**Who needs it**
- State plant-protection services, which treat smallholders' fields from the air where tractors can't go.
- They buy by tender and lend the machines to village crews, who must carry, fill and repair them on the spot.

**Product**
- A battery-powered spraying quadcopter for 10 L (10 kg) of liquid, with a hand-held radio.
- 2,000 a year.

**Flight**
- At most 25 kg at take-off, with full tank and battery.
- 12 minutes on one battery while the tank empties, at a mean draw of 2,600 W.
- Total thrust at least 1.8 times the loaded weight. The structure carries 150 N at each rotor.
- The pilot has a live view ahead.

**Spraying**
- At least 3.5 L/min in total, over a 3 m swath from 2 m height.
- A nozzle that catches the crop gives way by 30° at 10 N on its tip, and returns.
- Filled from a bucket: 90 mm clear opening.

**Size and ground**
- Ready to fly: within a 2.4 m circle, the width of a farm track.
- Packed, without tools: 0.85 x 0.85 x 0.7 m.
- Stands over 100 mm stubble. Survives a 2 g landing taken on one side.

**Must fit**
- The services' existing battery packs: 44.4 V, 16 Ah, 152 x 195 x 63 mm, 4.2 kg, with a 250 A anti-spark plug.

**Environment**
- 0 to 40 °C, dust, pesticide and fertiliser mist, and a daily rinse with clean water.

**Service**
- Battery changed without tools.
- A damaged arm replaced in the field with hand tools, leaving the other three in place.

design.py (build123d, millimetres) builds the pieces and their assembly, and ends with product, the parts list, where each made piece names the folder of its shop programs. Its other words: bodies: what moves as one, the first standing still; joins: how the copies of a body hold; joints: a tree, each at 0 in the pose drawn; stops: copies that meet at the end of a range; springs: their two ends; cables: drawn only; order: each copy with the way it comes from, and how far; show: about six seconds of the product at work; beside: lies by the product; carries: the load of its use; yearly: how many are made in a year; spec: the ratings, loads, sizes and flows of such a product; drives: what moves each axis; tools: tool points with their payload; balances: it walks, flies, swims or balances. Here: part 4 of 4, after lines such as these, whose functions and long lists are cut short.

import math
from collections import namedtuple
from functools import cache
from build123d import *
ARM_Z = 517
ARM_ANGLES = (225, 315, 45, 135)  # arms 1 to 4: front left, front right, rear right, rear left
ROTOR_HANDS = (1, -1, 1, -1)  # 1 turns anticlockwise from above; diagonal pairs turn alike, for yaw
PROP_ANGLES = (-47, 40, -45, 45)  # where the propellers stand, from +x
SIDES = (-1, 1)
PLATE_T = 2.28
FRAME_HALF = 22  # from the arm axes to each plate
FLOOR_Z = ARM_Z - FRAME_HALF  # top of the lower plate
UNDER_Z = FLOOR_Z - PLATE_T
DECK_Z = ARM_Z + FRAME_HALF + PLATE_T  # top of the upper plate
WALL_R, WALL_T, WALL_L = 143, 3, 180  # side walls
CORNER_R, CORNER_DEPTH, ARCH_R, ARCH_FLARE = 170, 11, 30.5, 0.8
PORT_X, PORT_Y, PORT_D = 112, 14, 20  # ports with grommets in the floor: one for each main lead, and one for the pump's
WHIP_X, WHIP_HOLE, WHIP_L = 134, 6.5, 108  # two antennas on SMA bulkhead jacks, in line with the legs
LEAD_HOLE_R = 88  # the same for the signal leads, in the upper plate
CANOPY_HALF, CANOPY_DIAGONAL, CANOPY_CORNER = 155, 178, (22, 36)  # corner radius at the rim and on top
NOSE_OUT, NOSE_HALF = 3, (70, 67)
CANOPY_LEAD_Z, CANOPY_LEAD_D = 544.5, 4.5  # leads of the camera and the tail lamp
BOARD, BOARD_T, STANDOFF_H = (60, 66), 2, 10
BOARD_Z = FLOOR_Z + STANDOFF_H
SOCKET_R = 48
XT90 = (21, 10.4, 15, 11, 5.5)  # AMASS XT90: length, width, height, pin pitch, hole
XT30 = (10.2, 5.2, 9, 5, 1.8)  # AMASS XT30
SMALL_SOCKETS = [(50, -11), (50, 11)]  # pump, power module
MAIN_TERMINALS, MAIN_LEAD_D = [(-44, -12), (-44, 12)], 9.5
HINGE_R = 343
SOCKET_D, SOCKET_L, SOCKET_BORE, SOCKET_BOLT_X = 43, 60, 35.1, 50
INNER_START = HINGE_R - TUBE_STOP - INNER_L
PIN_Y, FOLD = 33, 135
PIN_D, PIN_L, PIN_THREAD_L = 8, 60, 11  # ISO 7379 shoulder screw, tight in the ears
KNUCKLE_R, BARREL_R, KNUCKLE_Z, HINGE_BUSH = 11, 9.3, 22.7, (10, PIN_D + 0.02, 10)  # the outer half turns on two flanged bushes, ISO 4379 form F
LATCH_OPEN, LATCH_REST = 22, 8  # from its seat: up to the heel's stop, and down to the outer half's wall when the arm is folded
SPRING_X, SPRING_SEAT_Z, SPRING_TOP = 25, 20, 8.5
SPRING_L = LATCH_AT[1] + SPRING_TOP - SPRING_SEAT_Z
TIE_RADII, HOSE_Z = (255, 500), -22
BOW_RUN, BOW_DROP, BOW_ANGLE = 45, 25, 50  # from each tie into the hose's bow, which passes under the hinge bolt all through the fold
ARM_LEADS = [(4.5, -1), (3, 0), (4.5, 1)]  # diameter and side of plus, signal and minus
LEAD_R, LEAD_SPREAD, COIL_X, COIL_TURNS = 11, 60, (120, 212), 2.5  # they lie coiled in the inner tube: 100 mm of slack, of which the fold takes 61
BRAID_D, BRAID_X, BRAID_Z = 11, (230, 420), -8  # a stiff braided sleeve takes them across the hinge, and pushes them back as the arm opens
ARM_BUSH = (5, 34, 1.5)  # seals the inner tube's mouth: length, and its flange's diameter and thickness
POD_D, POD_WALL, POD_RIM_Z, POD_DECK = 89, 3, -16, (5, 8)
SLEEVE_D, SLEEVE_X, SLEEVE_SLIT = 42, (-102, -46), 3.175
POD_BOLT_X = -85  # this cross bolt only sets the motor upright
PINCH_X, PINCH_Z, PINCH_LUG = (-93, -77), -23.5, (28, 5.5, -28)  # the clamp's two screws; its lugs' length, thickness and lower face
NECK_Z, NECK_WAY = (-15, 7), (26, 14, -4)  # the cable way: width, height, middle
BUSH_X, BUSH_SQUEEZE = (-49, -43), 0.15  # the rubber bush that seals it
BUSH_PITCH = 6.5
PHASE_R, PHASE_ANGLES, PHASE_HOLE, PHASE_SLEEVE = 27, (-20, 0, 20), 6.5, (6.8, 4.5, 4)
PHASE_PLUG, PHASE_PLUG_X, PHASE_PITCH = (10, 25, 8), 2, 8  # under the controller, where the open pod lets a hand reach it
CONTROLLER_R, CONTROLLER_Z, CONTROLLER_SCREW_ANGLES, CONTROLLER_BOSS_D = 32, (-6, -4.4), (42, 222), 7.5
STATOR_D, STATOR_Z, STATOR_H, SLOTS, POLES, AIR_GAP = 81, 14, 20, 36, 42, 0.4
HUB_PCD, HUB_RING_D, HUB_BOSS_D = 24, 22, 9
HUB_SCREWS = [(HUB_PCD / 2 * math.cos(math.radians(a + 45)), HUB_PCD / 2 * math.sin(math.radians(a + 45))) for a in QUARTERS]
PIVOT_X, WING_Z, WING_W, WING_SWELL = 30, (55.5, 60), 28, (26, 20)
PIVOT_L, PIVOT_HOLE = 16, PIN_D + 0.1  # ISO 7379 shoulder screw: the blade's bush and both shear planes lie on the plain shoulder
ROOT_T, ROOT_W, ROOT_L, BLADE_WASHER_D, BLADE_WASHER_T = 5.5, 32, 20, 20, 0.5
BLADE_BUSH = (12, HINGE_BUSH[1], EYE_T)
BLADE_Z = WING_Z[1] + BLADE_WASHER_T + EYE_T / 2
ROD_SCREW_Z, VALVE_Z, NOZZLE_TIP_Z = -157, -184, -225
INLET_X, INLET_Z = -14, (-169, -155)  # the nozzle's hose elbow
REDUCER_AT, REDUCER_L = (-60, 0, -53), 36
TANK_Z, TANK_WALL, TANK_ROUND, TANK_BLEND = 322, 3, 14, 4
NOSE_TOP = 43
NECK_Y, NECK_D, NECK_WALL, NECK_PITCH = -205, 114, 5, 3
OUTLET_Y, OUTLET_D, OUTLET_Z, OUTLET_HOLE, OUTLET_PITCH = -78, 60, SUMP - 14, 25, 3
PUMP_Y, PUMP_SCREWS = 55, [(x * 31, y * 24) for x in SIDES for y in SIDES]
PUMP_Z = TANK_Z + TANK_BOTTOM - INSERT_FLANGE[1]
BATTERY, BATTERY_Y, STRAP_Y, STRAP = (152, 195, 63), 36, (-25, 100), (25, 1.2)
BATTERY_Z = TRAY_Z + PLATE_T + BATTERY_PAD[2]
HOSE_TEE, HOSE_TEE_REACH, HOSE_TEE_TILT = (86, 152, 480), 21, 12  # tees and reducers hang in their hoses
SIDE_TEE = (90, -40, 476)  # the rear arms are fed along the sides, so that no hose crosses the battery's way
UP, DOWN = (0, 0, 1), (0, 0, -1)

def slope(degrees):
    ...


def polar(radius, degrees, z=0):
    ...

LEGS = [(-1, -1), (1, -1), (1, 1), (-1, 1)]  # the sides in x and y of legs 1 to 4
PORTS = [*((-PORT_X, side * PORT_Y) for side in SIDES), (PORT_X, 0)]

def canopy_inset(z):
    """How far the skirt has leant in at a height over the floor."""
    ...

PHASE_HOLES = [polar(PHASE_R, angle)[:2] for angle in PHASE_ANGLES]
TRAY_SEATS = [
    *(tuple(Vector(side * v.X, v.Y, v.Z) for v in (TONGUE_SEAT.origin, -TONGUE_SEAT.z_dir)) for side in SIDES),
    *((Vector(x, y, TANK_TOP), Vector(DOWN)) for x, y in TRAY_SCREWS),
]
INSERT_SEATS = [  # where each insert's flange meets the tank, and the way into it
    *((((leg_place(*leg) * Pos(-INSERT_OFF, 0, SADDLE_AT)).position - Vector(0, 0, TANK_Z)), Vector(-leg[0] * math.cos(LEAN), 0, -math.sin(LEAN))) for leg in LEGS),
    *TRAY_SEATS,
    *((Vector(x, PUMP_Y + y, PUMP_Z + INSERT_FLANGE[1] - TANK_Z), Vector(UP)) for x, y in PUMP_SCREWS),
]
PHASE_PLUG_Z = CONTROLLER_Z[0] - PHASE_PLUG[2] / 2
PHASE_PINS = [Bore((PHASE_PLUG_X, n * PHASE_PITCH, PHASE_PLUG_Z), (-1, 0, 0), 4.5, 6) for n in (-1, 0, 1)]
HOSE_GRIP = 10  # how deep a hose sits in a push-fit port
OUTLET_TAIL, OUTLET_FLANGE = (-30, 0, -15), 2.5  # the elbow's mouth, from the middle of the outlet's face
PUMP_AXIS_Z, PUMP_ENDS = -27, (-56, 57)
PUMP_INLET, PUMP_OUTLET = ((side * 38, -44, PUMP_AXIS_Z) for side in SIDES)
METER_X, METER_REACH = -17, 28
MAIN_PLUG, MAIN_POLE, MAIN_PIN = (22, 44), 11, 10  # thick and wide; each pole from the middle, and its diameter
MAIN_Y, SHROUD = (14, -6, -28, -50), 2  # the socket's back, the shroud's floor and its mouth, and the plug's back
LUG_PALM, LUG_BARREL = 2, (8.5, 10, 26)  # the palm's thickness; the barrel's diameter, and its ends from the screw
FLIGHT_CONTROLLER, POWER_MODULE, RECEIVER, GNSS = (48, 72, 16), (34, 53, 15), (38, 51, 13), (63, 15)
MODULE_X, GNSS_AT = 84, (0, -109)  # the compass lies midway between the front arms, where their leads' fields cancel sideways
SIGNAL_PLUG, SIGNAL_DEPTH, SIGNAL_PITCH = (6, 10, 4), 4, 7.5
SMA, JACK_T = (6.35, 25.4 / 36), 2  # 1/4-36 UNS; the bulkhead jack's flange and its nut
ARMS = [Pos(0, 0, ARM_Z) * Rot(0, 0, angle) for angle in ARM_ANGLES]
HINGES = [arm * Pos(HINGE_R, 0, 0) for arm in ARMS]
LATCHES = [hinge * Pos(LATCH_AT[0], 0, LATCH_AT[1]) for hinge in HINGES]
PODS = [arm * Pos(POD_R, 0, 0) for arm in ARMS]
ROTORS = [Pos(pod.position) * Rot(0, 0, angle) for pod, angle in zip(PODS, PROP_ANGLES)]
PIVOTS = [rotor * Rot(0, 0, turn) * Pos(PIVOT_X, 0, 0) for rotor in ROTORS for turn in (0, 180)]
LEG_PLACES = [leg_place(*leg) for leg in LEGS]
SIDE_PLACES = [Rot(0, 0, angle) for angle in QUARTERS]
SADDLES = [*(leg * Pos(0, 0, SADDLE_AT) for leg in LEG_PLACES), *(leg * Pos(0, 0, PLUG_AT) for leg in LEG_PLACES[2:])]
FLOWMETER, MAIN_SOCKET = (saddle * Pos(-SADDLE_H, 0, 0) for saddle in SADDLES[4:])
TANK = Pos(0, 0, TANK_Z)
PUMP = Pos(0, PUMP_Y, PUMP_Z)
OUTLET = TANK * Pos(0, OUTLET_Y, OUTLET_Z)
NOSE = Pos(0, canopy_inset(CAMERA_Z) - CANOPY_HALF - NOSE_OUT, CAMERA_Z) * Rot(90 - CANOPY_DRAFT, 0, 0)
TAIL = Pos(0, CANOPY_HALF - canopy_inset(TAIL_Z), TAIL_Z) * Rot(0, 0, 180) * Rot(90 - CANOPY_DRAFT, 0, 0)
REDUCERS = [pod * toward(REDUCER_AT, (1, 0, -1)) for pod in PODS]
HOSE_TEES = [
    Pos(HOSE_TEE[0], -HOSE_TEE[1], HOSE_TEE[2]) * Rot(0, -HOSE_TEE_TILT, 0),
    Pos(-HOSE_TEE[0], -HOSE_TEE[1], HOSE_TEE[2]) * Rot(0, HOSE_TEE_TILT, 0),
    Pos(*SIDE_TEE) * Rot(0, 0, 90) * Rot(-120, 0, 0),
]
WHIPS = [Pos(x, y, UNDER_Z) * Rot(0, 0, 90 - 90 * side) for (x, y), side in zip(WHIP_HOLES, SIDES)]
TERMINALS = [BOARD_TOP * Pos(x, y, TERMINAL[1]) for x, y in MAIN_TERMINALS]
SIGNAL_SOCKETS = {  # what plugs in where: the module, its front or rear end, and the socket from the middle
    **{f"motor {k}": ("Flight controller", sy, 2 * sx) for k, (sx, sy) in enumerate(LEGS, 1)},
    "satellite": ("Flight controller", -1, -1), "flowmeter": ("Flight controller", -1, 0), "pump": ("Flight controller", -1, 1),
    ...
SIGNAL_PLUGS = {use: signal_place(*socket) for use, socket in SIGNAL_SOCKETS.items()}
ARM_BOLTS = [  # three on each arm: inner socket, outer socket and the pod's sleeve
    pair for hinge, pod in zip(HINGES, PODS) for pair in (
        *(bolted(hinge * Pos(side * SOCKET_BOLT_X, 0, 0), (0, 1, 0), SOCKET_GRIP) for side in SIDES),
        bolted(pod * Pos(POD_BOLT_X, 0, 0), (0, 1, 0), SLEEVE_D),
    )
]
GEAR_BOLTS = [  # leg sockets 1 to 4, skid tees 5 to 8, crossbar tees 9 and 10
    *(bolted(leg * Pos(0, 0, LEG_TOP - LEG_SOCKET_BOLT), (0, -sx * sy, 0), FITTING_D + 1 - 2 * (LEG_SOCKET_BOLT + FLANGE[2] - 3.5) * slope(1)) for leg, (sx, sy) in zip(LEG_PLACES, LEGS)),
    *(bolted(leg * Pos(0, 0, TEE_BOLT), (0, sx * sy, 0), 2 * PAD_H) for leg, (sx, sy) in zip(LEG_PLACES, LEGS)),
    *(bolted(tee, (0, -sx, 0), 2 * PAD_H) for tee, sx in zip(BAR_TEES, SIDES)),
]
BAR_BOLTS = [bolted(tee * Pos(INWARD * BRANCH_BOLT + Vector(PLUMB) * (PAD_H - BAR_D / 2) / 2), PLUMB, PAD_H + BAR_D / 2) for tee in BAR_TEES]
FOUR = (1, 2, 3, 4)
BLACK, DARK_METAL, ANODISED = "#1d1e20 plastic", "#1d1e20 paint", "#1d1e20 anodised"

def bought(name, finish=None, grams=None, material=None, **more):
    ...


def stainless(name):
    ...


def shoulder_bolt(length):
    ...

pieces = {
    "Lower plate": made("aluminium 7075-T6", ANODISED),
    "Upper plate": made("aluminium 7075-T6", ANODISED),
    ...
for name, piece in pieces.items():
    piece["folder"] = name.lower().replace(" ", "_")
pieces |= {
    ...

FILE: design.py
    "Latch pin": bought("pin 4 x 24 with one knurled end", "stainless steel", material="stainless steel 303"),
    "Skid pin": bought("slotted spring pin ISO 8752 4 x 26", "stainless steel", material="stainless spring steel 301"),
    "Ear clamp": bought("stepless ear clamp 22.6 x 7", "blackened steel", material="stainless steel 304"),
    "Hinge bolt": shoulder_bolt(PIN_L),
    "Blade bolt": shoulder_bolt(PIVOT_L),
    "Hinge bush": bought(f"flanged plain bronze bush 8 x {HINGE_BUSH[0]} x {HINGE_BUSH[2]}, ISO 4379 form F", "bronze", material="phosphor bronze"),
    "Blade bush": bought(f"plain bronze bush 8 x {BLADE_BUSH[0]} x {BLADE_BUSH[2]}", "bronze", material="phosphor bronze"),
    "Thrust washer": bought("NYLON M8", BLACK),
    "Blade washer": bought("nylon shim washer 8.2 x 20 x 0.5", BLACK, material="PA6"),
    "Tank shim": bought("pack of nylon shim washers 5.3 x 18 x 0.5, four as a rule", BLACK, material="PA6"),
    "Pivot washer": stainless("ISO7089 M6"),
    "Hinge washer": bought("large washer ISO 7093 M6", "stainless steel", material="stainless steel 304"),
    "End washer": bought("thick washer DIN 7349 M5", "stainless steel", material="stainless steel 304"),
    "Clamp bolt": stainless("ISO4762 M4x55"),
    "Arm bolt": stainless("ISO4762 M4x50"),
    "Pinch screw": stainless("ISO4762 M4x16"),
    **{f"{name} screw": stainless("TAPPING 2.9x9.5") for name in ("Adapter", "Nozzle")},
    **{f"{name} nut": stainless(f"ISO10511 M{d}") for name, d in (("Clamp", 4), ("Arm", 4), ("Gear", 4), ("Bar", 4), ("Blade", 6), ("Hinge", 6))},
    **{name: stainless(f"ISO7380 {size}") for name, size in {
        "Gear bolt": "M4x35", "Bar bolt": "M4x30", "Saddle bolt": "M5x40", "Bridge screw": "M3x6", "Controller screw": "M3x6",
        "Clocking screw": "M4x8", "Clamp screw": "M4x6", "Terminal screw": "M6x10",
        "Canopy screw": "M3x8", "Camera screw": "M3x10", "Standoff screw": "M3x6", "Board screw": "M3x6", "Cover screw": "M3x8", "End screw": "M5x10",
        "Hub screw": "M4x35", "Leg screw": "M4x8", "Pump screw": "M5x12", "Plate screw": "M5x12",
    }.items()},
}


def copies(name, *numbers):
    return [f"{name}-{n}" for n in numbers]


def every(name, count):
    return copies(name, *range(1, count + 1))


def share(name, k, count):
    """The k-th lot of count copies."""
    return copies(name, *range((k - 1) * count + 1, k * count + 1))


def each(k, *names):
    return [f"{name}-{k}" for name in names]


def blade(n):
    """The copy on pivot n."""
    k = (n + 1) // 2
    return f"Blade {'CCW' if ROTOR_HANDS[k - 1] > 0 else 'CW'}-{(k - 1) // 2 * 2 + 2 - n % 2}"


def point(place, *at):
    return tuple((place * Pos(*at)).position)


def way(place, *direction):
    return tuple((Vector(point(place, *direction)) - place.position).normalized())


# ---------------------------------------------------------------- what moves
STOP_BOSS = Vector(PIVOT_X - HUB_SCREWS[0][0], HUB_SCREWS[0][1])
BLADE_FOLD = round(180 - math.degrees(math.atan2(STOP_BOSS.Y, STOP_BOSS.X) + math.asin((ROOT_W + HUB_BOSS_D) / 2 / STOP_BOSS.length)), 1)
bodies, joints, stops, springs, drives, stowed = {"frame": []}, [], [], [], [], {}
for k, hinge, place, rotor in zip(FOUR, HINGES, LATCHES, ROTORS):
    arm_bolts = (3 * k - 1, 3 * k)
    bodies[f"arm {k}"] = [
        *each(k, "Hinge outer", "Outer tube", "Latch pin", "Latch spring", "Pod housing", "Wave spring", "Circlip", "Stator", "Winding", "Motor controller", "Phase plug", "Pod gasket"),
        *each(k, "Cable bush", "Pod cover", "Pod lens", "Rod adapter", "Rod root", "Drop rod", "Nozzle body", "Nozzle cap", "Nozzle tip", "Nozzle screw", "Hose reducer"),
        *copies("Arm bolt", *arm_bolts), *copies("Arm nut", *arm_bolts), f"Cable tie-{2 * k}", *share("Hinge bush", k, 2), *share("Pinch screw", k, 2),
        *share("Bearing outer ring", k, 2), *share("Cover screw", k, 4), *share("Adapter screw", k, 3), *share("Phase sleeve", k, 3), *share("Controller screw", k, 2), *share("Ear clamp", k, 2),
    ]
    bodies[f"latch {k}"] = [f"Latch-{k}"]
    bodies[f"rotor {k}"] = [
        *each(k, "Bell cap", "Bell yoke", "Magnet ring", "Rotor shaft", "Bearing spacer", "End washer", "End screw", "Hub", "Hub plate"),
        *share("Bearing inner ring", k, 2), *share("Hub screw", k, 4), *share("Blade washer", k, 4), *share("Blade bolt", k, 2), *share("Pivot washer", k, 2), *share("Blade nut", k, 2),
    ]
    pair = (2 * k - 1, 2 * k)
    stowed[k] = {f"blade {n}": round((ARM_ANGLES[k - 1] - PROP_ANGLES[k - 1] - turn) % 360 - 180) for n, turn in zip(pair, (0, 180))}
    joints += [
        {"name": f"fold {k}", "type": "hinge", "on": "frame", "moves": f"arm {k}", "at": point(hinge, 0, PIN_Y, 0), "axis": UP, "range": [0, FOLD],
         "after": {f"latch {k}": LATCH_OPEN, **stowed[k]}, "holds_by": each(k, "Latch", "Hinge inner")},
        {"name": f"latch {k}", "type": "hinge", "on": f"arm {k}", "moves": f"latch {k}", "at": tuple(place.position), "axis": way(place, 0, 1, 0), "range": [0, LATCH_OPEN]},
        {"name": f"rotor {k}", "type": "hinge", "on": f"arm {k}", "moves": f"rotor {k}", "at": point(rotor, 0, 0, STATOR_Z), "axis": UP},
    ]
    for n in pair:
        bodies[f"blade {n}"] = [blade(n), f"Blade bush-{n}"]
        joints.append({"name": f"blade {n}", "type": "hinge", "on": f"rotor {k}", "moves": f"blade {n}", "at": point(PIVOTS[n - 1], 0, 0, BLADE_Z), "axis": UP,
                       "range": [-BLADE_FOLD, BLADE_FOLD], "holds_by": [f"Blade washer-{2 * n}", blade(n)]})
        stops += [{"joint": f"blade {n}", "at": side * BLADE_FOLD, "between": [blade(n), f"Hub-{k}"]} for side in SIDES]
    stops += [{"joint": f"fold {k}", "at": at, "between": each(k, "Hinge outer", "Hinge inner")} for at in (0, FOLD)]
    stops += [{"joint": f"latch {k}", "at": at, "between": each(k, "Latch", other)} for at, other in ((0, "Hinge inner"), (LATCH_OPEN, "Hinge outer"))]
    springs.append({"copy": f"Latch spring-{k}", "from": [f"arm {k}", point(hinge, SPRING_X, 0, SPRING_SEAT_Z)], "to": [f"latch {k}", point(hinge, SPRING_X, 0, SPRING_SEAT_Z + SPRING_L)]})
    # 100 rpm/V gives 0.095 N m an ampere: 2.8 N m at 30 A, 7.6 N m at 80 A. The propeller takes 2.3 N m for 66 N at 2750 rpm, and 5 N m for 143 N at 4070 rpm.
    drives.append({"joint": f"rotor {k}", "by": each(k, "Stator", "Magnet ring"), "rated": 2.8, "peak": 7.6, "speed": 4070 * 6, "brake": False})
bodies["pump rotor"] = ["Pump rotor-1"]
joints.append({"name": "pump", "type": "hinge", "on": "frame", "moves": "pump rotor", "at": point(PUMP, 0, 0, PUMP_AXIS_Z), "axis": (0, 1, 0)})
drives.append({"joint": "pump", "by": ["Pump-1", "Pump rotor-1"], "rated": 0.3, "peak": 0.45, "speed": 3000 * 6, "brake": False})

# ---------------------------------------------------------------- what holds
joins = [
    *([f"Wall insert-{n}", f"Side wall-{(n + 1) // 2}", "press"] for n in range(1, 9)),  # knurled and heat-set
    *([name, "Upper plate-1", "press"] for name in every("Clinch nut", 4)),
    *([name, "Tank-1", "weld"] for name in every("Tank insert", len(INSERT_SEATS))),
    *([name, "Distribution board-1", "solder"] for name in every("Motor socket", 4) + every("Auxiliary socket", 2) + every("Main terminal", 2)),
    *([*each(n, "Auxiliary plug", "Auxiliary socket"), "press"] for n in (1, 2)),  # all plugs are held by their sprung contacts, and pull off by hand
    *([f"Signal plug-{n}", f"{name}-1", "press"] for n, (name, *_) in enumerate(SIGNAL_SOCKETS.values(), 1)),
    *([name, "Upper plate-1", "glue"] for name in each(1, "Power module", "Receiver", "Satellite unit")),  # all four modules sit on adhesive foam pads
    ["Flight controller-1", "Controller bridge-1", "glue"],
    *([name, "Canopy-1", "glue"] for name in each(1, "Tail lens", "Status lamp")),
    *([name, "Lower plate-1" if n < 3 else "Upper plate-1", "snap"] for n, name in enumerate(every("Grommet", 7))),  # the three in the floor are filled with silicone after wiring
    *([name, "Battery plate-1", "glue"] for name in every("Battery pad", 2)),
    *([name, held, "tie"] for name in every("Battery strap", 2) for held in each(1, "Battery", "Battery plate")),  # drawn tight through a buckle
    *([name, "Tank-1", "weld"] for name in each(1, "Filler neck", "Outlet spigot")),
    ["Vent-1", "Filler cap-1", "snap"],
    ["Battery plug-1", "Main socket-1", "press"],
]
for k, (sx, _) in zip(FOUR, LEGS):
    joins += [[*each(k, a, b), how] for a, b, how in (
        ("Corner wall", "Inner tube", "glue"), ("Hinge inner", "Inner tube", "glue"), ("Hinge outer", "Outer tube", "glue"),
        ("Latch pin", "Hinge outer", "press"), ("Circlip", "Pod housing", "snap"), ("Stator", "Pod housing", "glue"), ("Arch seal", "Corner wall", "glue"),
        ("Pod lens", "Pod cover", "glue"), ("Magnet ring", "Bell yoke", "glue"), ("Rotor shaft", "Bell cap", "press"),
        ("Bell yoke", "Bell cap", "press"),  # with retaining compound, which carries the torque at the loosest fit
        ("Cable bush", "Pod housing", "press"), ("Rod root", "Rod adapter", "press"), ("Drop rod", "Rod root", "press"), ("Motor plug", "Motor socket", "press"), ("Skid pin", "Skid tee", "press"),
        ("Arm bush", "Inner tube", "press"), ("Hinge bolt", "Hinge inner", "press"), ("Pod housing", "Outer tube", "clamp"), ("Phase plug", "Motor controller", "press"),
    )]
    joins.append([f"Bearing outer ring-{2 * k}", f"Pod housing-{k}", "glue"])
    joins += [[name, f"Hinge outer-{k}", "press"] for name in share("Hinge bush", k, 2)]
    joins += [[f"Blade bush-{n}", blade(n), "press"] for n in (2 * k - 1, 2 * k)]
    joins += [[name, f"Pod housing-{k}", "press"] for name in share("Phase sleeve", k, 3)]
    joins += [[name, f"Rod root-{k}", "clamp"] for name in share("Ear clamp", k, 2)]
    joins += [[name, f"{half} tube-{k}", "tie"] for name, half in zip(share("Cable tie", k, 2), ("Inner", "Outer"))]
    joins += [[name, f"Skid-{1 if sx < 0 else 2}", "press"] for name in each(k, "Foot sleeve", "Skid plug", "Skid pin")]
    joins.append([f"Canopy seal-{k}", "Lower plate-1", "glue"])


# ---------------------------------------------------------------- leads and hoses
def lead(d, finish, *stations):
    """A cable through stations of (body, place, point, direction), the last two in the place's own frame."""
    return {"d": d, "finish": finish, "through": [[body, point(place, *at), way(place, *direction)] for body, place, at, direction in stations]}


def fixed(at, direction, place=Pos()):
    return ("frame", place, at, direction)


# Supply rails
#   44.4 V (50.4 V full): battery -> anti-spark plug on the rear left leg, the only isolator -> two 16 mm2 silicone leads with lugs -> M6 terminals on the distribution board.
#     70 A in a loaded hover, 220 A at full thrust, 320 A for 3 s at most. The pack's protection board opens on a short; a fuse in the motors' feed would drop the craft.
#   5 V 3 A and 12 V 1.5 A: power module, fed through a 3 A fuse from auxiliary socket 2. One lead takes 5 V to the flight controller, another 12 V to the receiver.
# Loads
#   Motors 1 to 4: motor socket -> two 4 mm2 silicone leads in the arm, 80 A for seconds -> controller in the pod -> phase plug -> three 4 mm2 phase leads.
#     Pulses come from the flight controller by the signal lead. The arm's leads are potted into the controller, and get their plugs when they are threaded through.
#   Pump: 7 A fuse -> auxiliary socket 1 -> pump lead, 3.4 A, or 4.2 A at 36 V -> its own driver, which stands still without pulses. They come from the flight controller by a lead of their own.
#   Flight controller, 5 V: it feeds and reads the satellite unit, the flowmeter and the status lamp, and reads the receiver's channels.
#   Receiver, 12 V: two coaxial leads go to the antennas under the floor, and its camera port feeds camera and lamps, 0.5 A.
#   The leads of camera and status lamp are long enough to lift the canopy and pull their plugs. There are no brakes, encoders or fans; the radio's switch disarms the motors.
OUT, BACK, AHEAD, IN = (1, 0, 0), (0, 1, 0), (0, -1, 0), (-1, 0, 0)
MODULE_Z = DECK_Z + 8
LOOP_Z, OVER_Z = DECK_Z + 3, MODULE_Z + 5  # where slack lies on the deck, and where one lead crosses another
PLUG_Z = BOARD_Z + BOARD_T + 1.5 * XT90[2] - ARM_Z
SMALL_PLUG_Z = BOARD_Z + BOARD_T + 1.5 * XT30[2] - 0.5
HOSE, RED, WIRE, SIGNAL = "clear", "red rubber", "black rubber", "grey rubber"


def plugged(use, direction=BACK):
    """A lead's station on the back of its signal plug: it leaves it, or with AHEAD enters it."""
    return fixed((0, SIGNAL_PLUG[1] - SIGNAL_DEPTH, 0), direction, SIGNAL_PLUGS[use])


def through_deck(k, along, aside, direction=DOWN):
    """A station in the grommet of the upper plate that lies toward arm k."""
    return fixed((LEAD_HOLE_R + along, aside, FRAME_HALF + PLATE_T / 2), direction, ARMS[k - 1])


def under_deck(k, side):
    """A station where a lead has turned aside under that grommet, above the arm's power leads."""
    return fixed((LEAD_HOLE_R - 2, side * 17, 13), (0, side, -0.3), ARMS[k - 1])


def in_tube(side, share_of_coil):
    """y and z of an arm's lead, and its direction: on top where its coil begins, and underneath from the coil's end on."""
    u, turn = share_of_coil, 2 * math.pi * COIL_TURNS
    angle = math.radians(side * LEAD_SPREAD) + turn * (3 * u ** 2 - 2 * u ** 3 - 1)
    rate = LEAD_R * turn * 6 * u * (1 - u) / (COIL_X[1] - COIL_X[0])
    return (LEAD_R * math.sin(angle), -LEAD_R * math.cos(angle)), (1, rate * math.cos(angle), rate * math.sin(angle))


def braided(k, y, z):
    """The stations across a hinge."""
    arm = ARMS[k - 1]
    return [*(fixed((x, y, z), OUT, arm) for x in (BRAID_X[0], HINGE_R - SOCKET_BOLT_X + 5)), *((f"arm {k}", arm, (x, y, z), OUT) for x in (HINGE_R + SOCKET_BOLT_X - 5, BRAID_X[1]))]


def arm_run(k, side):
    """An arm lead's stations from the arm bush through its coil, in the braid under the cross bolts, and through the cable bush to the controller."""
    arm, pod, outer, steps = ARMS[k - 1], PODS[k - 1], f"arm {k}", 16
    coil = [(COIL_X[0] + (COIL_X[1] - COIL_X[0]) * n / steps, *in_tube(side, n / steps)) for n in range(steps + 1)]
    top, low = coil[0][1], (side * 2.3, BRAID_Z + (-1 if side else 2.1))
    return [
        fixed((INNER_START - ARM_BUSH[2], *top), OUT, arm), *(fixed((x, *at), direction, arm) for x, at, direction in coil), *braided(k, *low), (outer, pod, (POD_BOLT_X, *low), OUT),
        *((outer, pod, (x, side * BUSH_PITCH, NECK_WAY[2]), OUT) for x in (BUSH_X[0], -CONTROLLER_R)),
    ]


cables = []
for k, (sx, sy), arm, pod, reducer_place in zip(FOUR, LEGS, ARMS, PODS, REDUCERS):
    outer = f"arm {k}"
    cables += [
        *(lead(d, RED if side < 0 else WIRE, fixed((SOCKET_R + XT90[1] / 2 + 4, -side * XT90[3] / 2, PLUG_Z), OUT, arm), *arm_run(k, side)) for d, side in ARM_LEADS if side),
        lead(ARM_LEADS[1][0], SIGNAL, plugged(f"motor {k}"), fixed((sx * 28, sy * 54, MODULE_Z), (sx, 0, 0)), fixed((LEAD_HOLE_R - 9, 0, MODULE_Z - ARM_Z + 2), OUT, arm), through_deck(k, 4, 0), *arm_run(k, 0)),
        lead(BRAID_D, "black fabric", *braided(k, 0, BRAID_Z)),
        *(lead(PHASE_SLEEVE[1], WIRE, *((outer, pod, (x, y, z), DOWN) for z in (STATOR_Z - 2.5, POD_DECK[0] - 0.5)), (outer, pod, (PHASE_PLUG_X + PHASE_PLUG[0], pole.at[1], PHASE_PLUG_Z), IN))
          for (x, y), pole in zip(PHASE_HOLES, PHASE_PINS)),
        lead(6, HOSE, (outer, reducer_place, (0, 0, REDUCER_L / 2 - 12), UP), (outer, reducer_place, (0, 0, REDUCER_L / 2), UP), (outer, pod, (-20, 0, -120), (0.1, 0, -1)), *((outer, pod, (INLET_X, 0, INLET_Z[1] - z), DOWN) for z in (0, HOSE_GRIP))),
    ]
    along_side = [fixed((sx * SIDE_TEE[0], 70, SIDE_TEE[2]), BACK), fixed((CORNER_R + 15, 0, -33), (1, 0, 0.15), arm)]
    feed = {
        1: [fixed((-9, 0, 0), IN, HOSE_TEES[1]), fixed((-HOSE_TEE_REACH, 0, 0), IN, HOSE_TEES[1])],
        2: [fixed((9, 0, 0), OUT, HOSE_TEES[0]), fixed((HOSE_TEE_REACH, 0, 0), OUT, HOSE_TEES[0])],
        3: [fixed((9, 0, 0), OUT, HOSE_TEES[2]), fixed((HOSE_TEE_REACH, 0, 0), OUT, HOSE_TEES[2]), *along_side],
        4: [fixed((0, 9, 0), BACK, HOSE_TEES[1]), fixed((0, HOSE_TEE_REACH, 0), BACK, HOSE_TEES[1]), fixed((-SIDE_TEE[0], -70, SIDE_TEE[2]), BACK), *along_side],
    }[k]
    cables.append(lead(
        8, HOSE, *feed, fixed((TIE_RADII[0], 0, HOSE_Z), OUT, arm), fixed((TIE_RADII[0] + BOW_RUN, 0, HOSE_Z - BOW_DROP), (1, 0, -slope(BOW_ANGLE)), arm),  # it hangs free under the hinge
        (outer, arm, (TIE_RADII[1] - BOW_RUN, 0, HOSE_Z - BOW_DROP), (1, 0, slope(BOW_ANGLE))), (outer, arm, (TIE_RADII[1], 0, HOSE_Z), OUT), (outer, pod, (SLEEVE_X[0], 0, PINCH_LUG[2] - 4.5), (1, 0, -0.1)),
        (outer, reducer_place, (0, 0, -REDUCER_L / 2), UP), (outer, reducer_place, (0, 0, 13 - REDUCER_L / 2), UP),
    ))
for side, terminal_place, (x, y), finish in zip(SIDES, TERMINALS, PORTS, (WIRE, RED)):
    pole_x, pole_z = -MAIN_PLUG[0] / 2, side * MAIN_POLE
    battery_z, lug_end = BATTERY_Z + BATTERY[2] / 2 + pole_z, point(terminal_place, -LUG_BARREL[2], 0, LUG_BARREL[0] / 2 - 0.5)
    cables += [
        lead(MAIN_LEAD_D, finish, fixed(lug_end, IN), fixed((x + lug_end[2] - FLOOR_Z, y, lug_end[2]), IN), fixed((x, y, FLOOR_Z), DOWN), fixed((x, y, UNDER_Z - 6), DOWN), fixed((pole_x, MAIN_Y[0], pole_z), AHEAD, MAIN_SOCKET)),
        lead(MAIN_LEAD_D, finish, fixed((pole_x, MAIN_Y[3], pole_z), AHEAD, MAIN_SOCKET), fixed((-92, 172, battery_z - 5), OUT), fixed((-52, BATTERY_Y + BATTERY[1] / 2, battery_z), AHEAD)),
    ]
cables += [
    lead(5, WIRE, fixed((SMALL_SOCKETS[0][0] + 6.6, SMALL_SOCKETS[0][1], SMALL_PLUG_Z), OUT), fixed((PORT_X - 26, -5, SMALL_PLUG_Z), OUT), fixed((PORT_X - 3, 0, FLOOR_Z), DOWN), fixed((PORT_X - 10, 26, 460), BACK),
         fixed((98, 116, 446), (0, 1, -0.5)), fixed((92, 152, 380), (-0.1, 0, -1)), fixed((24, 150, 230), (-0.3, 0, -1)), fixed((0, PUMP_ENDS[1], PUMP_AXIS_Z), AHEAD, PUMP)),
    lead(3, SIGNAL, plugged("pump"), fixed((26, -59, MODULE_Z), OUT), fixed((46, -62, MODULE_Z + 2), OUT), through_deck(2, -1, -4), fixed((82, -56, 518), (1, 0.6, 0)), fixed((PORT_X, -22, 514), (0, 1, -0.3)),
         fixed((PORT_X + 2.5, -2.5, FLOOR_Z), DOWN), fixed((PORT_X - 6, 26, 457), BACK), fixed((102, 116, 444), (0, 1, -0.5)), fixed((96, 152, 379), (-0.1, 0, -1)), fixed((29, 150, 229), (-0.3, 0, -1)),
         fixed((6, PUMP_ENDS[1], PUMP_AXIS_Z), AHEAD, PUMP)),
    lead(3, SIGNAL, plugged("flowmeter"), fixed((22, -63, OVER_Z), OUT), fixed((55, -52, OVER_Z + 2), (1, 0, -0.2)), through_deck(2, -1, 4), under_deck(2, 1), fixed((PORT_X + 3, -16, 517), BACK),
         fixed((PORT_X + 2.5, 2.5, FLOOR_Z), DOWN), fixed((PORT_X + 4, 25, 466), BACK), fixed((METER_X + 4, 0, 14.5), DOWN, FLOWMETER)),
    lead(3, WIRE, fixed((SMALL_SOCKETS[1][0] + 6.6, SMALL_SOCKETS[1][1], SMALL_PLUG_Z), OUT), fixed((76, 34, SMALL_PLUG_Z - 2), BACK), through_deck(3, 0, -4, UP), fixed((80, 56, MODULE_Z + 2), (1, -0.3, 0)), plugged("44 V in", AHEAD)),
    lead(3, RED, plugged("5 V out"), fixed((62, 46, MODULE_Z), IN), fixed((44, 50, OVER_Z), (-1, 0.6, 0)), fixed((22, 60, OVER_Z), IN), plugged("5 V in", AHEAD)),
    lead(3, RED, plugged("12 V out"), fixed((MODULE_X, 58, OVER_Z + 2), BACK), fixed((60, 80, OVER_Z), IN), fixed((-66, 80, OVER_Z), IN), plugged("12 V in", AHEAD)),
    lead(3, SIGNAL, plugged("channels"), fixed((-62, 46, MODULE_Z), OUT), fixed((-44, 50, OVER_Z), (1, 0.6, 0)), fixed((-22, 60, OVER_Z), OUT), plugged("receiver", AHEAD)),
    lead(3, WIRE, plugged("satellite"), fixed(Vector(*GNSS_AT, MODULE_Z) + polar(GNSS[0] / 2, 120), polar(1, -60))),
    lead(3, WIRE, plugged("tail lamp"), fixed((0, 72, LOOP_Z), BACK), fixed((16, 88, LOOP_Z), OUT), fixed((62, 88, LOOP_Z), OUT), fixed((74, 100, LOOP_Z + 4), BACK), fixed((62, 112, LOOP_Z), IN), fixed((-56, 112, LOOP_Z), IN),
         fixed((-68, 124, LOOP_Z), BACK), fixed((-56, 136, LOOP_Z), OUT), fixed((-12, 136, LOOP_Z), OUT), fixed((0, WALL_R + 6, CANOPY_LEAD_Z), BACK), fixed((0, CANOPY_HALF, CANOPY_LEAD_Z), BACK)),
    lead(3, WIRE, plugged("camera"), fixed((-MODULE_X, -72, MODULE_Z), (1, -1, 0)), fixed((-66, -80, LOOP_Z + 2), OUT), fixed((-47, -80, LOOP_Z), OUT), fixed((-35, -94, LOOP_Z), AHEAD), fixed((-47, -110, LOOP_Z), IN),
         fixed((-66, -127, LOOP_Z), AHEAD), fixed((-50, -WALL_R, LOOP_Z), OUT), fixed((-11, -WALL_R, LOOP_Z), OUT),
         fixed((0, -WALL_R - 11, CANOPY_LEAD_Z), AHEAD), fixed((0, canopy_inset(CANOPY_LEAD_Z) - CANOPY_HALF - NOSE_OUT, CANOPY_LEAD_Z), AHEAD)),
    # The antennas' coaxial leads
    *(lead(2, WIRE, fixed((RECEIVER[0] / 2 - MODULE_X, y, MODULE_Z - 2), OUT), fixed((side * 4 - 58, -42, MODULE_Z + 6), AHEAD), through_deck(1, -2, side * 4), under_deck(1, side), *way_there, fixed((0, 0, PLATE_T + JACK_T + 6), DOWN, place))
      for side, y, place, way_there in zip(SIDES, (-18, -12), WHIPS, (
          [fixed((-WHIP_X + 14, -32, 528), IN), fixed((-WHIP_X, -18, 524), BACK)],
          [fixed((-10, -84, 512), (1, 0, -0.3)), fixed((50, -80, 502), OUT), fixed((100, -44, 506), (1, 1, 0.2)), fixed((WHIP_X, -18, 524), BACK)],
      ))),
    # The liquid's way: outlet, pump, flowmeter, side tee, front right tee, front left tee. The suction hose's bow lets the elbow and its strainer come off.
    lead(12, HOSE, *(fixed((x, 0, 0), IN, OUTLET * Pos(*OUTLET_TAIL)) for x in (HOSE_GRIP, 0)), fixed((-80, (OUTLET_Y + PUMP_Y + PUMP_INLET[1]) / 2, PUMP_Z + PUMP_AXIS_Z - 2), BACK),
         *(fixed((x, 0, 0), OUT, PUMP * Pos(*PUMP_INLET)) for x in (0, HOSE_GRIP))),
    lead(8, HOSE, *(fixed((x, 0, 0), OUT, PUMP * Pos(*PUMP_OUTLET)) for x in (-HOSE_GRIP, 0)), fixed((85, 65, 198), BACK), fixed((110, 140, 290), UP), fixed((118, 140, 390), UP),
         *(fixed((METER_X - 3, METER_REACH - y, 0), AHEAD, FLOWMETER) for y in (0, HOSE_GRIP))),
    lead(8, HOSE, *(fixed((METER_X - 3, y - METER_REACH, 0), AHEAD, FLOWMETER) for y in (HOSE_GRIP, 0)), *(fixed((0, y, 0), AHEAD, HOSE_TEES[2]) for y in (HOSE_TEE_REACH, 9))),
    lead(8, HOSE, *(fixed((-x, 0, 0), IN, HOSE_TEES[2]) for x in (9, HOSE_TEE_REACH)), *(fixed((0, y, 0), AHEAD, HOSE_TEES[0]) for y in (HOSE_TEE_REACH, 9))),
    lead(8, HOSE, fixed((-9, 0, 0), IN, HOSE_TEES[0]), fixed((-HOSE_TEE_REACH, 0, 0), IN, HOSE_TEES[0]), fixed((0, -HOSE_TEE[1], HOSE_TEE[2] - 15), IN), fixed((HOSE_TEE_REACH, 0, 0), IN, HOSE_TEES[1]), fixed((9, 0, 0), IN, HOSE_TEES[1])),
]


# ---------------------------------------------------------------- order of assembly
def put(names, direction=None, travel=40, **more):
    step = {"put": [names] if isinstance(names, str) else names, **more}
    return {**step, "from": direction, "travel": travel} if direction else step


def group(name, *steps):
    return {"group": name, "steps": list(steps)}


def through(name, n, place, travel):
    """A cross bolt and its nut."""
    head, nut = place
    return [put(f"{name} bolt-{n}", way(head, *UP), travel), put(f"{name} nut-{n}", way(nut, *UP), 12)]


def rings(n):
    return each(n, "Bearing outer ring", "Bearing inner ring")


order = []
for k, arm in zip(FOUR, ARMS):
    outward, inward, aside = way(arm, *OUT), way(arm, *IN), way(arm, *BACK)
    order += [
        group(f"bell {k}", put(f"Bell yoke-{k}"), put(f"Magnet ring-{k}", UP), put(f"Bell cap-{k}", UP), put(f"Rotor shaft-{k}", UP, 50)),
        group(f"cover {k}", put(f"Pod cover-{k}"), put(f"Pod lens-{k}", DOWN, 10)),
        group(
            f"pod {k}", put(f"Pod housing-{k}"), put(rings(2 * k), DOWN, 55), put(each(k, "Stator", "Winding"), UP), put(f"@bell {k}", UP, 45),
            put(f"Bearing spacer-{k}", DOWN, 50), put(rings(2 * k - 1), DOWN), *(put(f"{name}-{k}", DOWN) for name in ("Wave spring", "Circlip", "End washer", "End screw")),
            put(f"Cable bush-{k}", inward, 65), put(share("Phase sleeve", k, 3), DOWN, 25), put(f"Motor controller-{k}", DOWN), put(share("Controller screw", k, 2), DOWN, 20),
            put(f"Phase plug-{k}", path=[tuple(Vector(outward) * 8), (0, 0, -20)]), put(f"Pod gasket-{k}", DOWN), put(f"@cover {k}", DOWN), put(share("Cover screw", k, 4), DOWN, 15),
        ),
        group(
            f"outer arm {k}", put(f"Hinge outer-{k}"), put(f"Hinge bush-{2 * k - 1}", DOWN, 15), put(f"Hinge bush-{2 * k}", UP, 15), put(f"Outer tube-{k}", outward, 50), *through("Arm", 3 * k - 1, ARM_BOLTS[3 * k - 2], 55),
            put(f"@pod {k}", outward, 50), *through("Arm", 3 * k, ARM_BOLTS[3 * k - 1], 55), put(share("Pinch screw", k, 2), aside, 25),
        ),
        group(
            f"arm {k}", put(f"Hinge inner-{k}"), put(f"Inner tube-{k}", inward, 50), *through("Arm", 3 * k - 2, ARM_BOLTS[3 * k - 3], 55), put(f"Corner wall-{k}", inward, 105), put(f"Arch seal-{k}", UP, 55),
            put(f"@outer arm {k}", outward), put(share("Thrust washer", k, 2), aside, 25), put(f"Hinge bolt-{k}", UP, 75), *(put(f"{name}-{k}", DOWN, 20) for name in ("Hinge washer", "Disc spring", "Hinge nut")),
            put(f"Latch spring-{k}", UP, 20), put(f"Latch-{k}", UP, 20), put(f"Latch pin-{k}", way(arm, *AHEAD), 30), put(f"Arm bush-{k}", inward, 15),
        ),
        *(group(f"blade {n}", put(blade(n)), put(f"Blade bush-{n}", UP, 12)) for n in (2 * k - 1, 2 * k)),
        group(f"wall {k}", put(f"Side wall-{k}"), put(share("Wall insert", k, 2), way(SIDE_PLACES[k - 1], *BACK), 10)),
        group(
            f"rod {k}", put(f"Drop rod-{k}"), put(each(k, "Nozzle body", "Nozzle cap", "Nozzle tip"), DOWN, 25), put(f"Nozzle screw-{k}", way(arm, *AHEAD), 15), put(f"Rod root-{k}", UP),
            put(f"Ear clamp-{2 * k - 1}", UP, 60), put(f"Ear clamp-{2 * k}", UP, 20),
        ),
        group(
            f"propeller {k}", put(f"Hub-{k}"), put(copies("Blade washer", 4 * k - 3, 4 * k - 1), UP, 15), *(put(f"@blade {n}", UP) for n in (2 * k - 1, 2 * k)), put(copies("Blade washer", 4 * k - 2, 4 * k), UP, 15),
            put(f"Hub plate-{k}", UP, 15), put(share("Blade bolt", k, 2), UP, 30), put(share("Pivot washer", k, 2), DOWN, 15), put(share("Blade nut", k, 2), DOWN, 15),
        ),
    ]
order += [
    group("board", put("Distribution board-1"), put(every("Motor socket", 4) + every("Auxiliary socket", 2) + every("Main terminal", 2), UP, 10)),
    group("deck", put("Upper plate-1"), put(every("Clinch nut", 4), DOWN, 10), put(copies("Grommet", 4, 5, 6, 7), UP, 12), put(share("Root clamp", 2, 8), DOWN, 10), put(copies("Clamp screw", *range(5, 13)), UP, 12)),
    group("cap", put("Filler cap-1"), put("Vent-1", UP, 12), put("Cap seal-1", DOWN)),
    group(
        "tank", put("Tank-1"), put("Filler neck-1", UP, 10), put("Outlet spigot-1", DOWN, 10),
        *(put(f"Tank insert-{n}", tuple(-seat), 20) for n, (_, seat) in enumerate(INSERT_SEATS, 1)), put(each(1, "Outlet cap", "Outlet elbow"), DOWN),
        put(["Pump-1", "Pump rotor-1"], DOWN), put(every("Pump screw", 4), DOWN, 20), put("Battery plate-1", UP, 15),
        *(put(f"Plate screw-{n}", tuple(-seat), 20) for n, (_, seat) in enumerate(TRAY_SEATS, 1)), put(every("Battery pad", 2), UP, 10),
    ),
    group(
        "canopy", put("Canopy-1"), put(["Camera-1", "Camera lens-1", *every("Lamp", 2)], way(NOSE, *UP), 20), put("Camera bracket-1", way(NOSE, *DOWN), 20),
        put(every("Camera screw", 2), way(NOSE, *DOWN), 20), put("Status lamp-1", way(TAIL, *UP), 15), put("Tail lens-1", way(TAIL, *UP), 15),
    ),
    put("Lower plate-1"), put(every("Grommet", 3), UP, 12), put(every("Canopy seal", 4), UP, 10), put(every("Leg socket", 4), DOWN, 20), put(every("Leg screw", 16), UP, 15),
    put(every("Antenna jack", 2), UP, 15), put(every("Jack nut", 2), DOWN, 12),
    put(every("Standoff", 4), UP, 15), put(every("Standoff screw", 4), DOWN, 15), put("@board", UP, 20), put(every("Board screw", 4), UP, 15),
    put(every("Root clamp", 8), UP, 30), put(every("Clamp screw", 4), DOWN, 12), *(put(f"@wall {k}", UP, 55) for k in FOUR), put("@deck", UP, 30), put(every("Clamp bolt", 16), UP, 65),
    # Each arm slides into its open clamps, and comes out alone: its plugs pulled, its clocking screw out, and four nuts slackened
    *(put(f"@arm {k}", way(arm, *OUT), 90) for k, arm in zip(FOUR, ARMS)), put(every("Clocking screw", 4), DOWN, 12), put(every("Clamp nut", 16), DOWN, 15),
    put(every("Motor plug", 4) + every("Auxiliary plug", 2), UP, 35), put(every("Cable lug", 2), path=[(0, 0, 4), (14, 0, 0), (0, 0, 35)]), put(every("Terminal screw", 2), UP, 35),
]
LEG_NAMES = copies("Front leg", 1, 2) + copies("Rear leg", 1, 2)
DOWN_LEGS = [way(leg, *DOWN) for leg in LEG_PLACES]

order += [
    *(put(name, down, 50) for name, down in zip(LEG_NAMES, DOWN_LEGS)), *(put(f"Crossbar tee-{n}", DOWN_LEGS[n - 1], 170) for n in (1, 2)),
    *(step for n in (1, 2, 3, 4, 9, 10) for step in through("Gear", n, GEAR_BOLTS[n - 1], 40)),
    put("Crossbar-1", DOWN, 25), *(step for n in (1, 2) for step in through("Bar", n, BAR_BOLTS[n - 1], 35)),
    *(put(f"Skid tee-{k}", DOWN_LEGS[k - 1], 60) for k in FOUR), put(every("Skid", 2), AHEAD, 400),
    *(put(f"Skid pin-{k}", way(leg, *OUT), 30) for k, leg in zip(FOUR, LEG_PLACES)), *(step for n in range(5, 9) for step in through("Gear", n, GEAR_BOLTS[n - 1], 40)),
    *(put(f"{name}-{k}", (0, sy, 0), travel) for k, (_, sy) in zip(FOUR, LEGS) for name, travel in (("Foot sleeve", 180), ("Skid plug", 20))),
    *(put(f"Saddle-{2 * n + 1}", way(place, *IN), 15) for n, place in enumerate(SADDLES)),
    put("Flowmeter-1", way(FLOWMETER, *IN), 15), put("Main socket-1", way(MAIN_SOCKET, *IN), 15), put("@tank", AHEAD, 320),
    *(put(f"Tank shim-{k}", (0, sy, 0), 25) for k, (_, sy) in zip(FOUR, LEGS)),
    *(put(f"{name}-{count * n}", way(place, *OUT), travel) for n, place in enumerate(SADDLES, 1) for name, count, travel in (("Saddle", 2, 15), ("Saddle bolt", 1, 45))),
    put(every("Rod adapter", 4), DOWN, 20), put(every("Adapter screw", 12), DOWN, 15), *(put(f"@rod {k}", DOWN) for k in FOUR),
    put(every("Hose tee", 3) + every("Hose reducer", 4), DOWN, 20), put(every("Cable tie", 8), in_place="tied"),
    put("Controller bridge-1", UP, 15), put(every("Bridge screw", 4), UP, 12), put(each(1, "Flight controller", "Power module", "Receiver", "Satellite unit"), UP, 20),
    *(put(f"Signal plug-{n}", way(place, *BACK), 8) for n, place in enumerate(SIGNAL_PLUGS.values(), 1)),
    *(put(f"Whip antenna-{n}", path=[(0, 0, -8), (side * 80, 0, 0)]) for n, side in enumerate(SIDES, 1)), put("@canopy", UP, 80),
    *(put(share("Canopy screw", k, 2), way(SIDE_PLACES[k - 1], *BACK), 15) for k in FOUR),
    *(put(f"@propeller {k}", UP, 20) for k in FOUR), put(every("Hub screw", 16), UP, 40), put("@cap", UP, 35),
    put("Battery-1", path=[(0, 0, 8), (0, 240, 0)]), put(every("Battery strap", 2), in_place="tied"), put("Battery plug-1", BACK, 30),
    put(["Radio-1", "Phone holder-1", "Phone-1", *every("Radio antenna", 2)], UP, 30),
]

product = {
    "name": "Agricultural spraying quadcopter, 10 L",
    "yearly": 2000,
    "pieces": pieces,
    "bodies": bodies,
    "joins": joins,
    "joints": joints,
    "stops": stops,
    "springs": springs,
    "drives": drives,
    "cables": cables,
    "order": order,
    "tools": [{"on": "Tank-1", "at": (0, 0, TANK_Z), "payload_kg": 10}],
    "carries": [{"on": ["Tank-1"], "newtons": 100}],
    "balances": True,
    "beside": ["Radio-1", "Phone holder-1", "Phone-1", *every("Radio antenna", 2)],
    "show": [
        {"light": True, "seconds": 0.3},
        {"move": {**{f"rotor {k}": hand * 1800 for k, hand in zip(FOUR, ROTOR_HANDS)}, "pump": 1440}, "seconds": 3, "steady": True},
        {"move": {name: angle for k in FOUR for name, angle in stowed[k].items()} | {f"latch {k}": LATCH_OPEN for k in FOUR}, "seconds": 1.2},
        {"move": {f"fold {k}": FOLD for k in FOUR}, "seconds": 1.8},
    ],
    # 25 kg at take-off less 10 kg of liquid, and 0.73 kg for the radio with its phone
    "spec": {
        "grams": 15730, "volts": 44.4, "watts": 2600, "run_hours": 0.2,  # the mean of a flight that empties the tank
        "loads": [{"on": "Hub-1", "newtons": 150, "way": UP}],  # a rotor's full thrust
        "flows": [
            {"of": "water", "bar": 0, "in": point(TANK, 0, NECK_Y, NOSE_TOP), "out": point(OUTLET * Pos(*OUTLET_TAIL), HOSE_GRIP + 2, 0, 0), "bore": 3},
            {"of": "water", "bar": 3.5, "in": point(PODS[0], INLET_X, 0, INLET_Z[1] - HOSE_GRIP - 1), "out": point(PODS[0], 0, 0, NOZZLE_TIP_Z + 3), "bore": 1},
        ],
    },
}
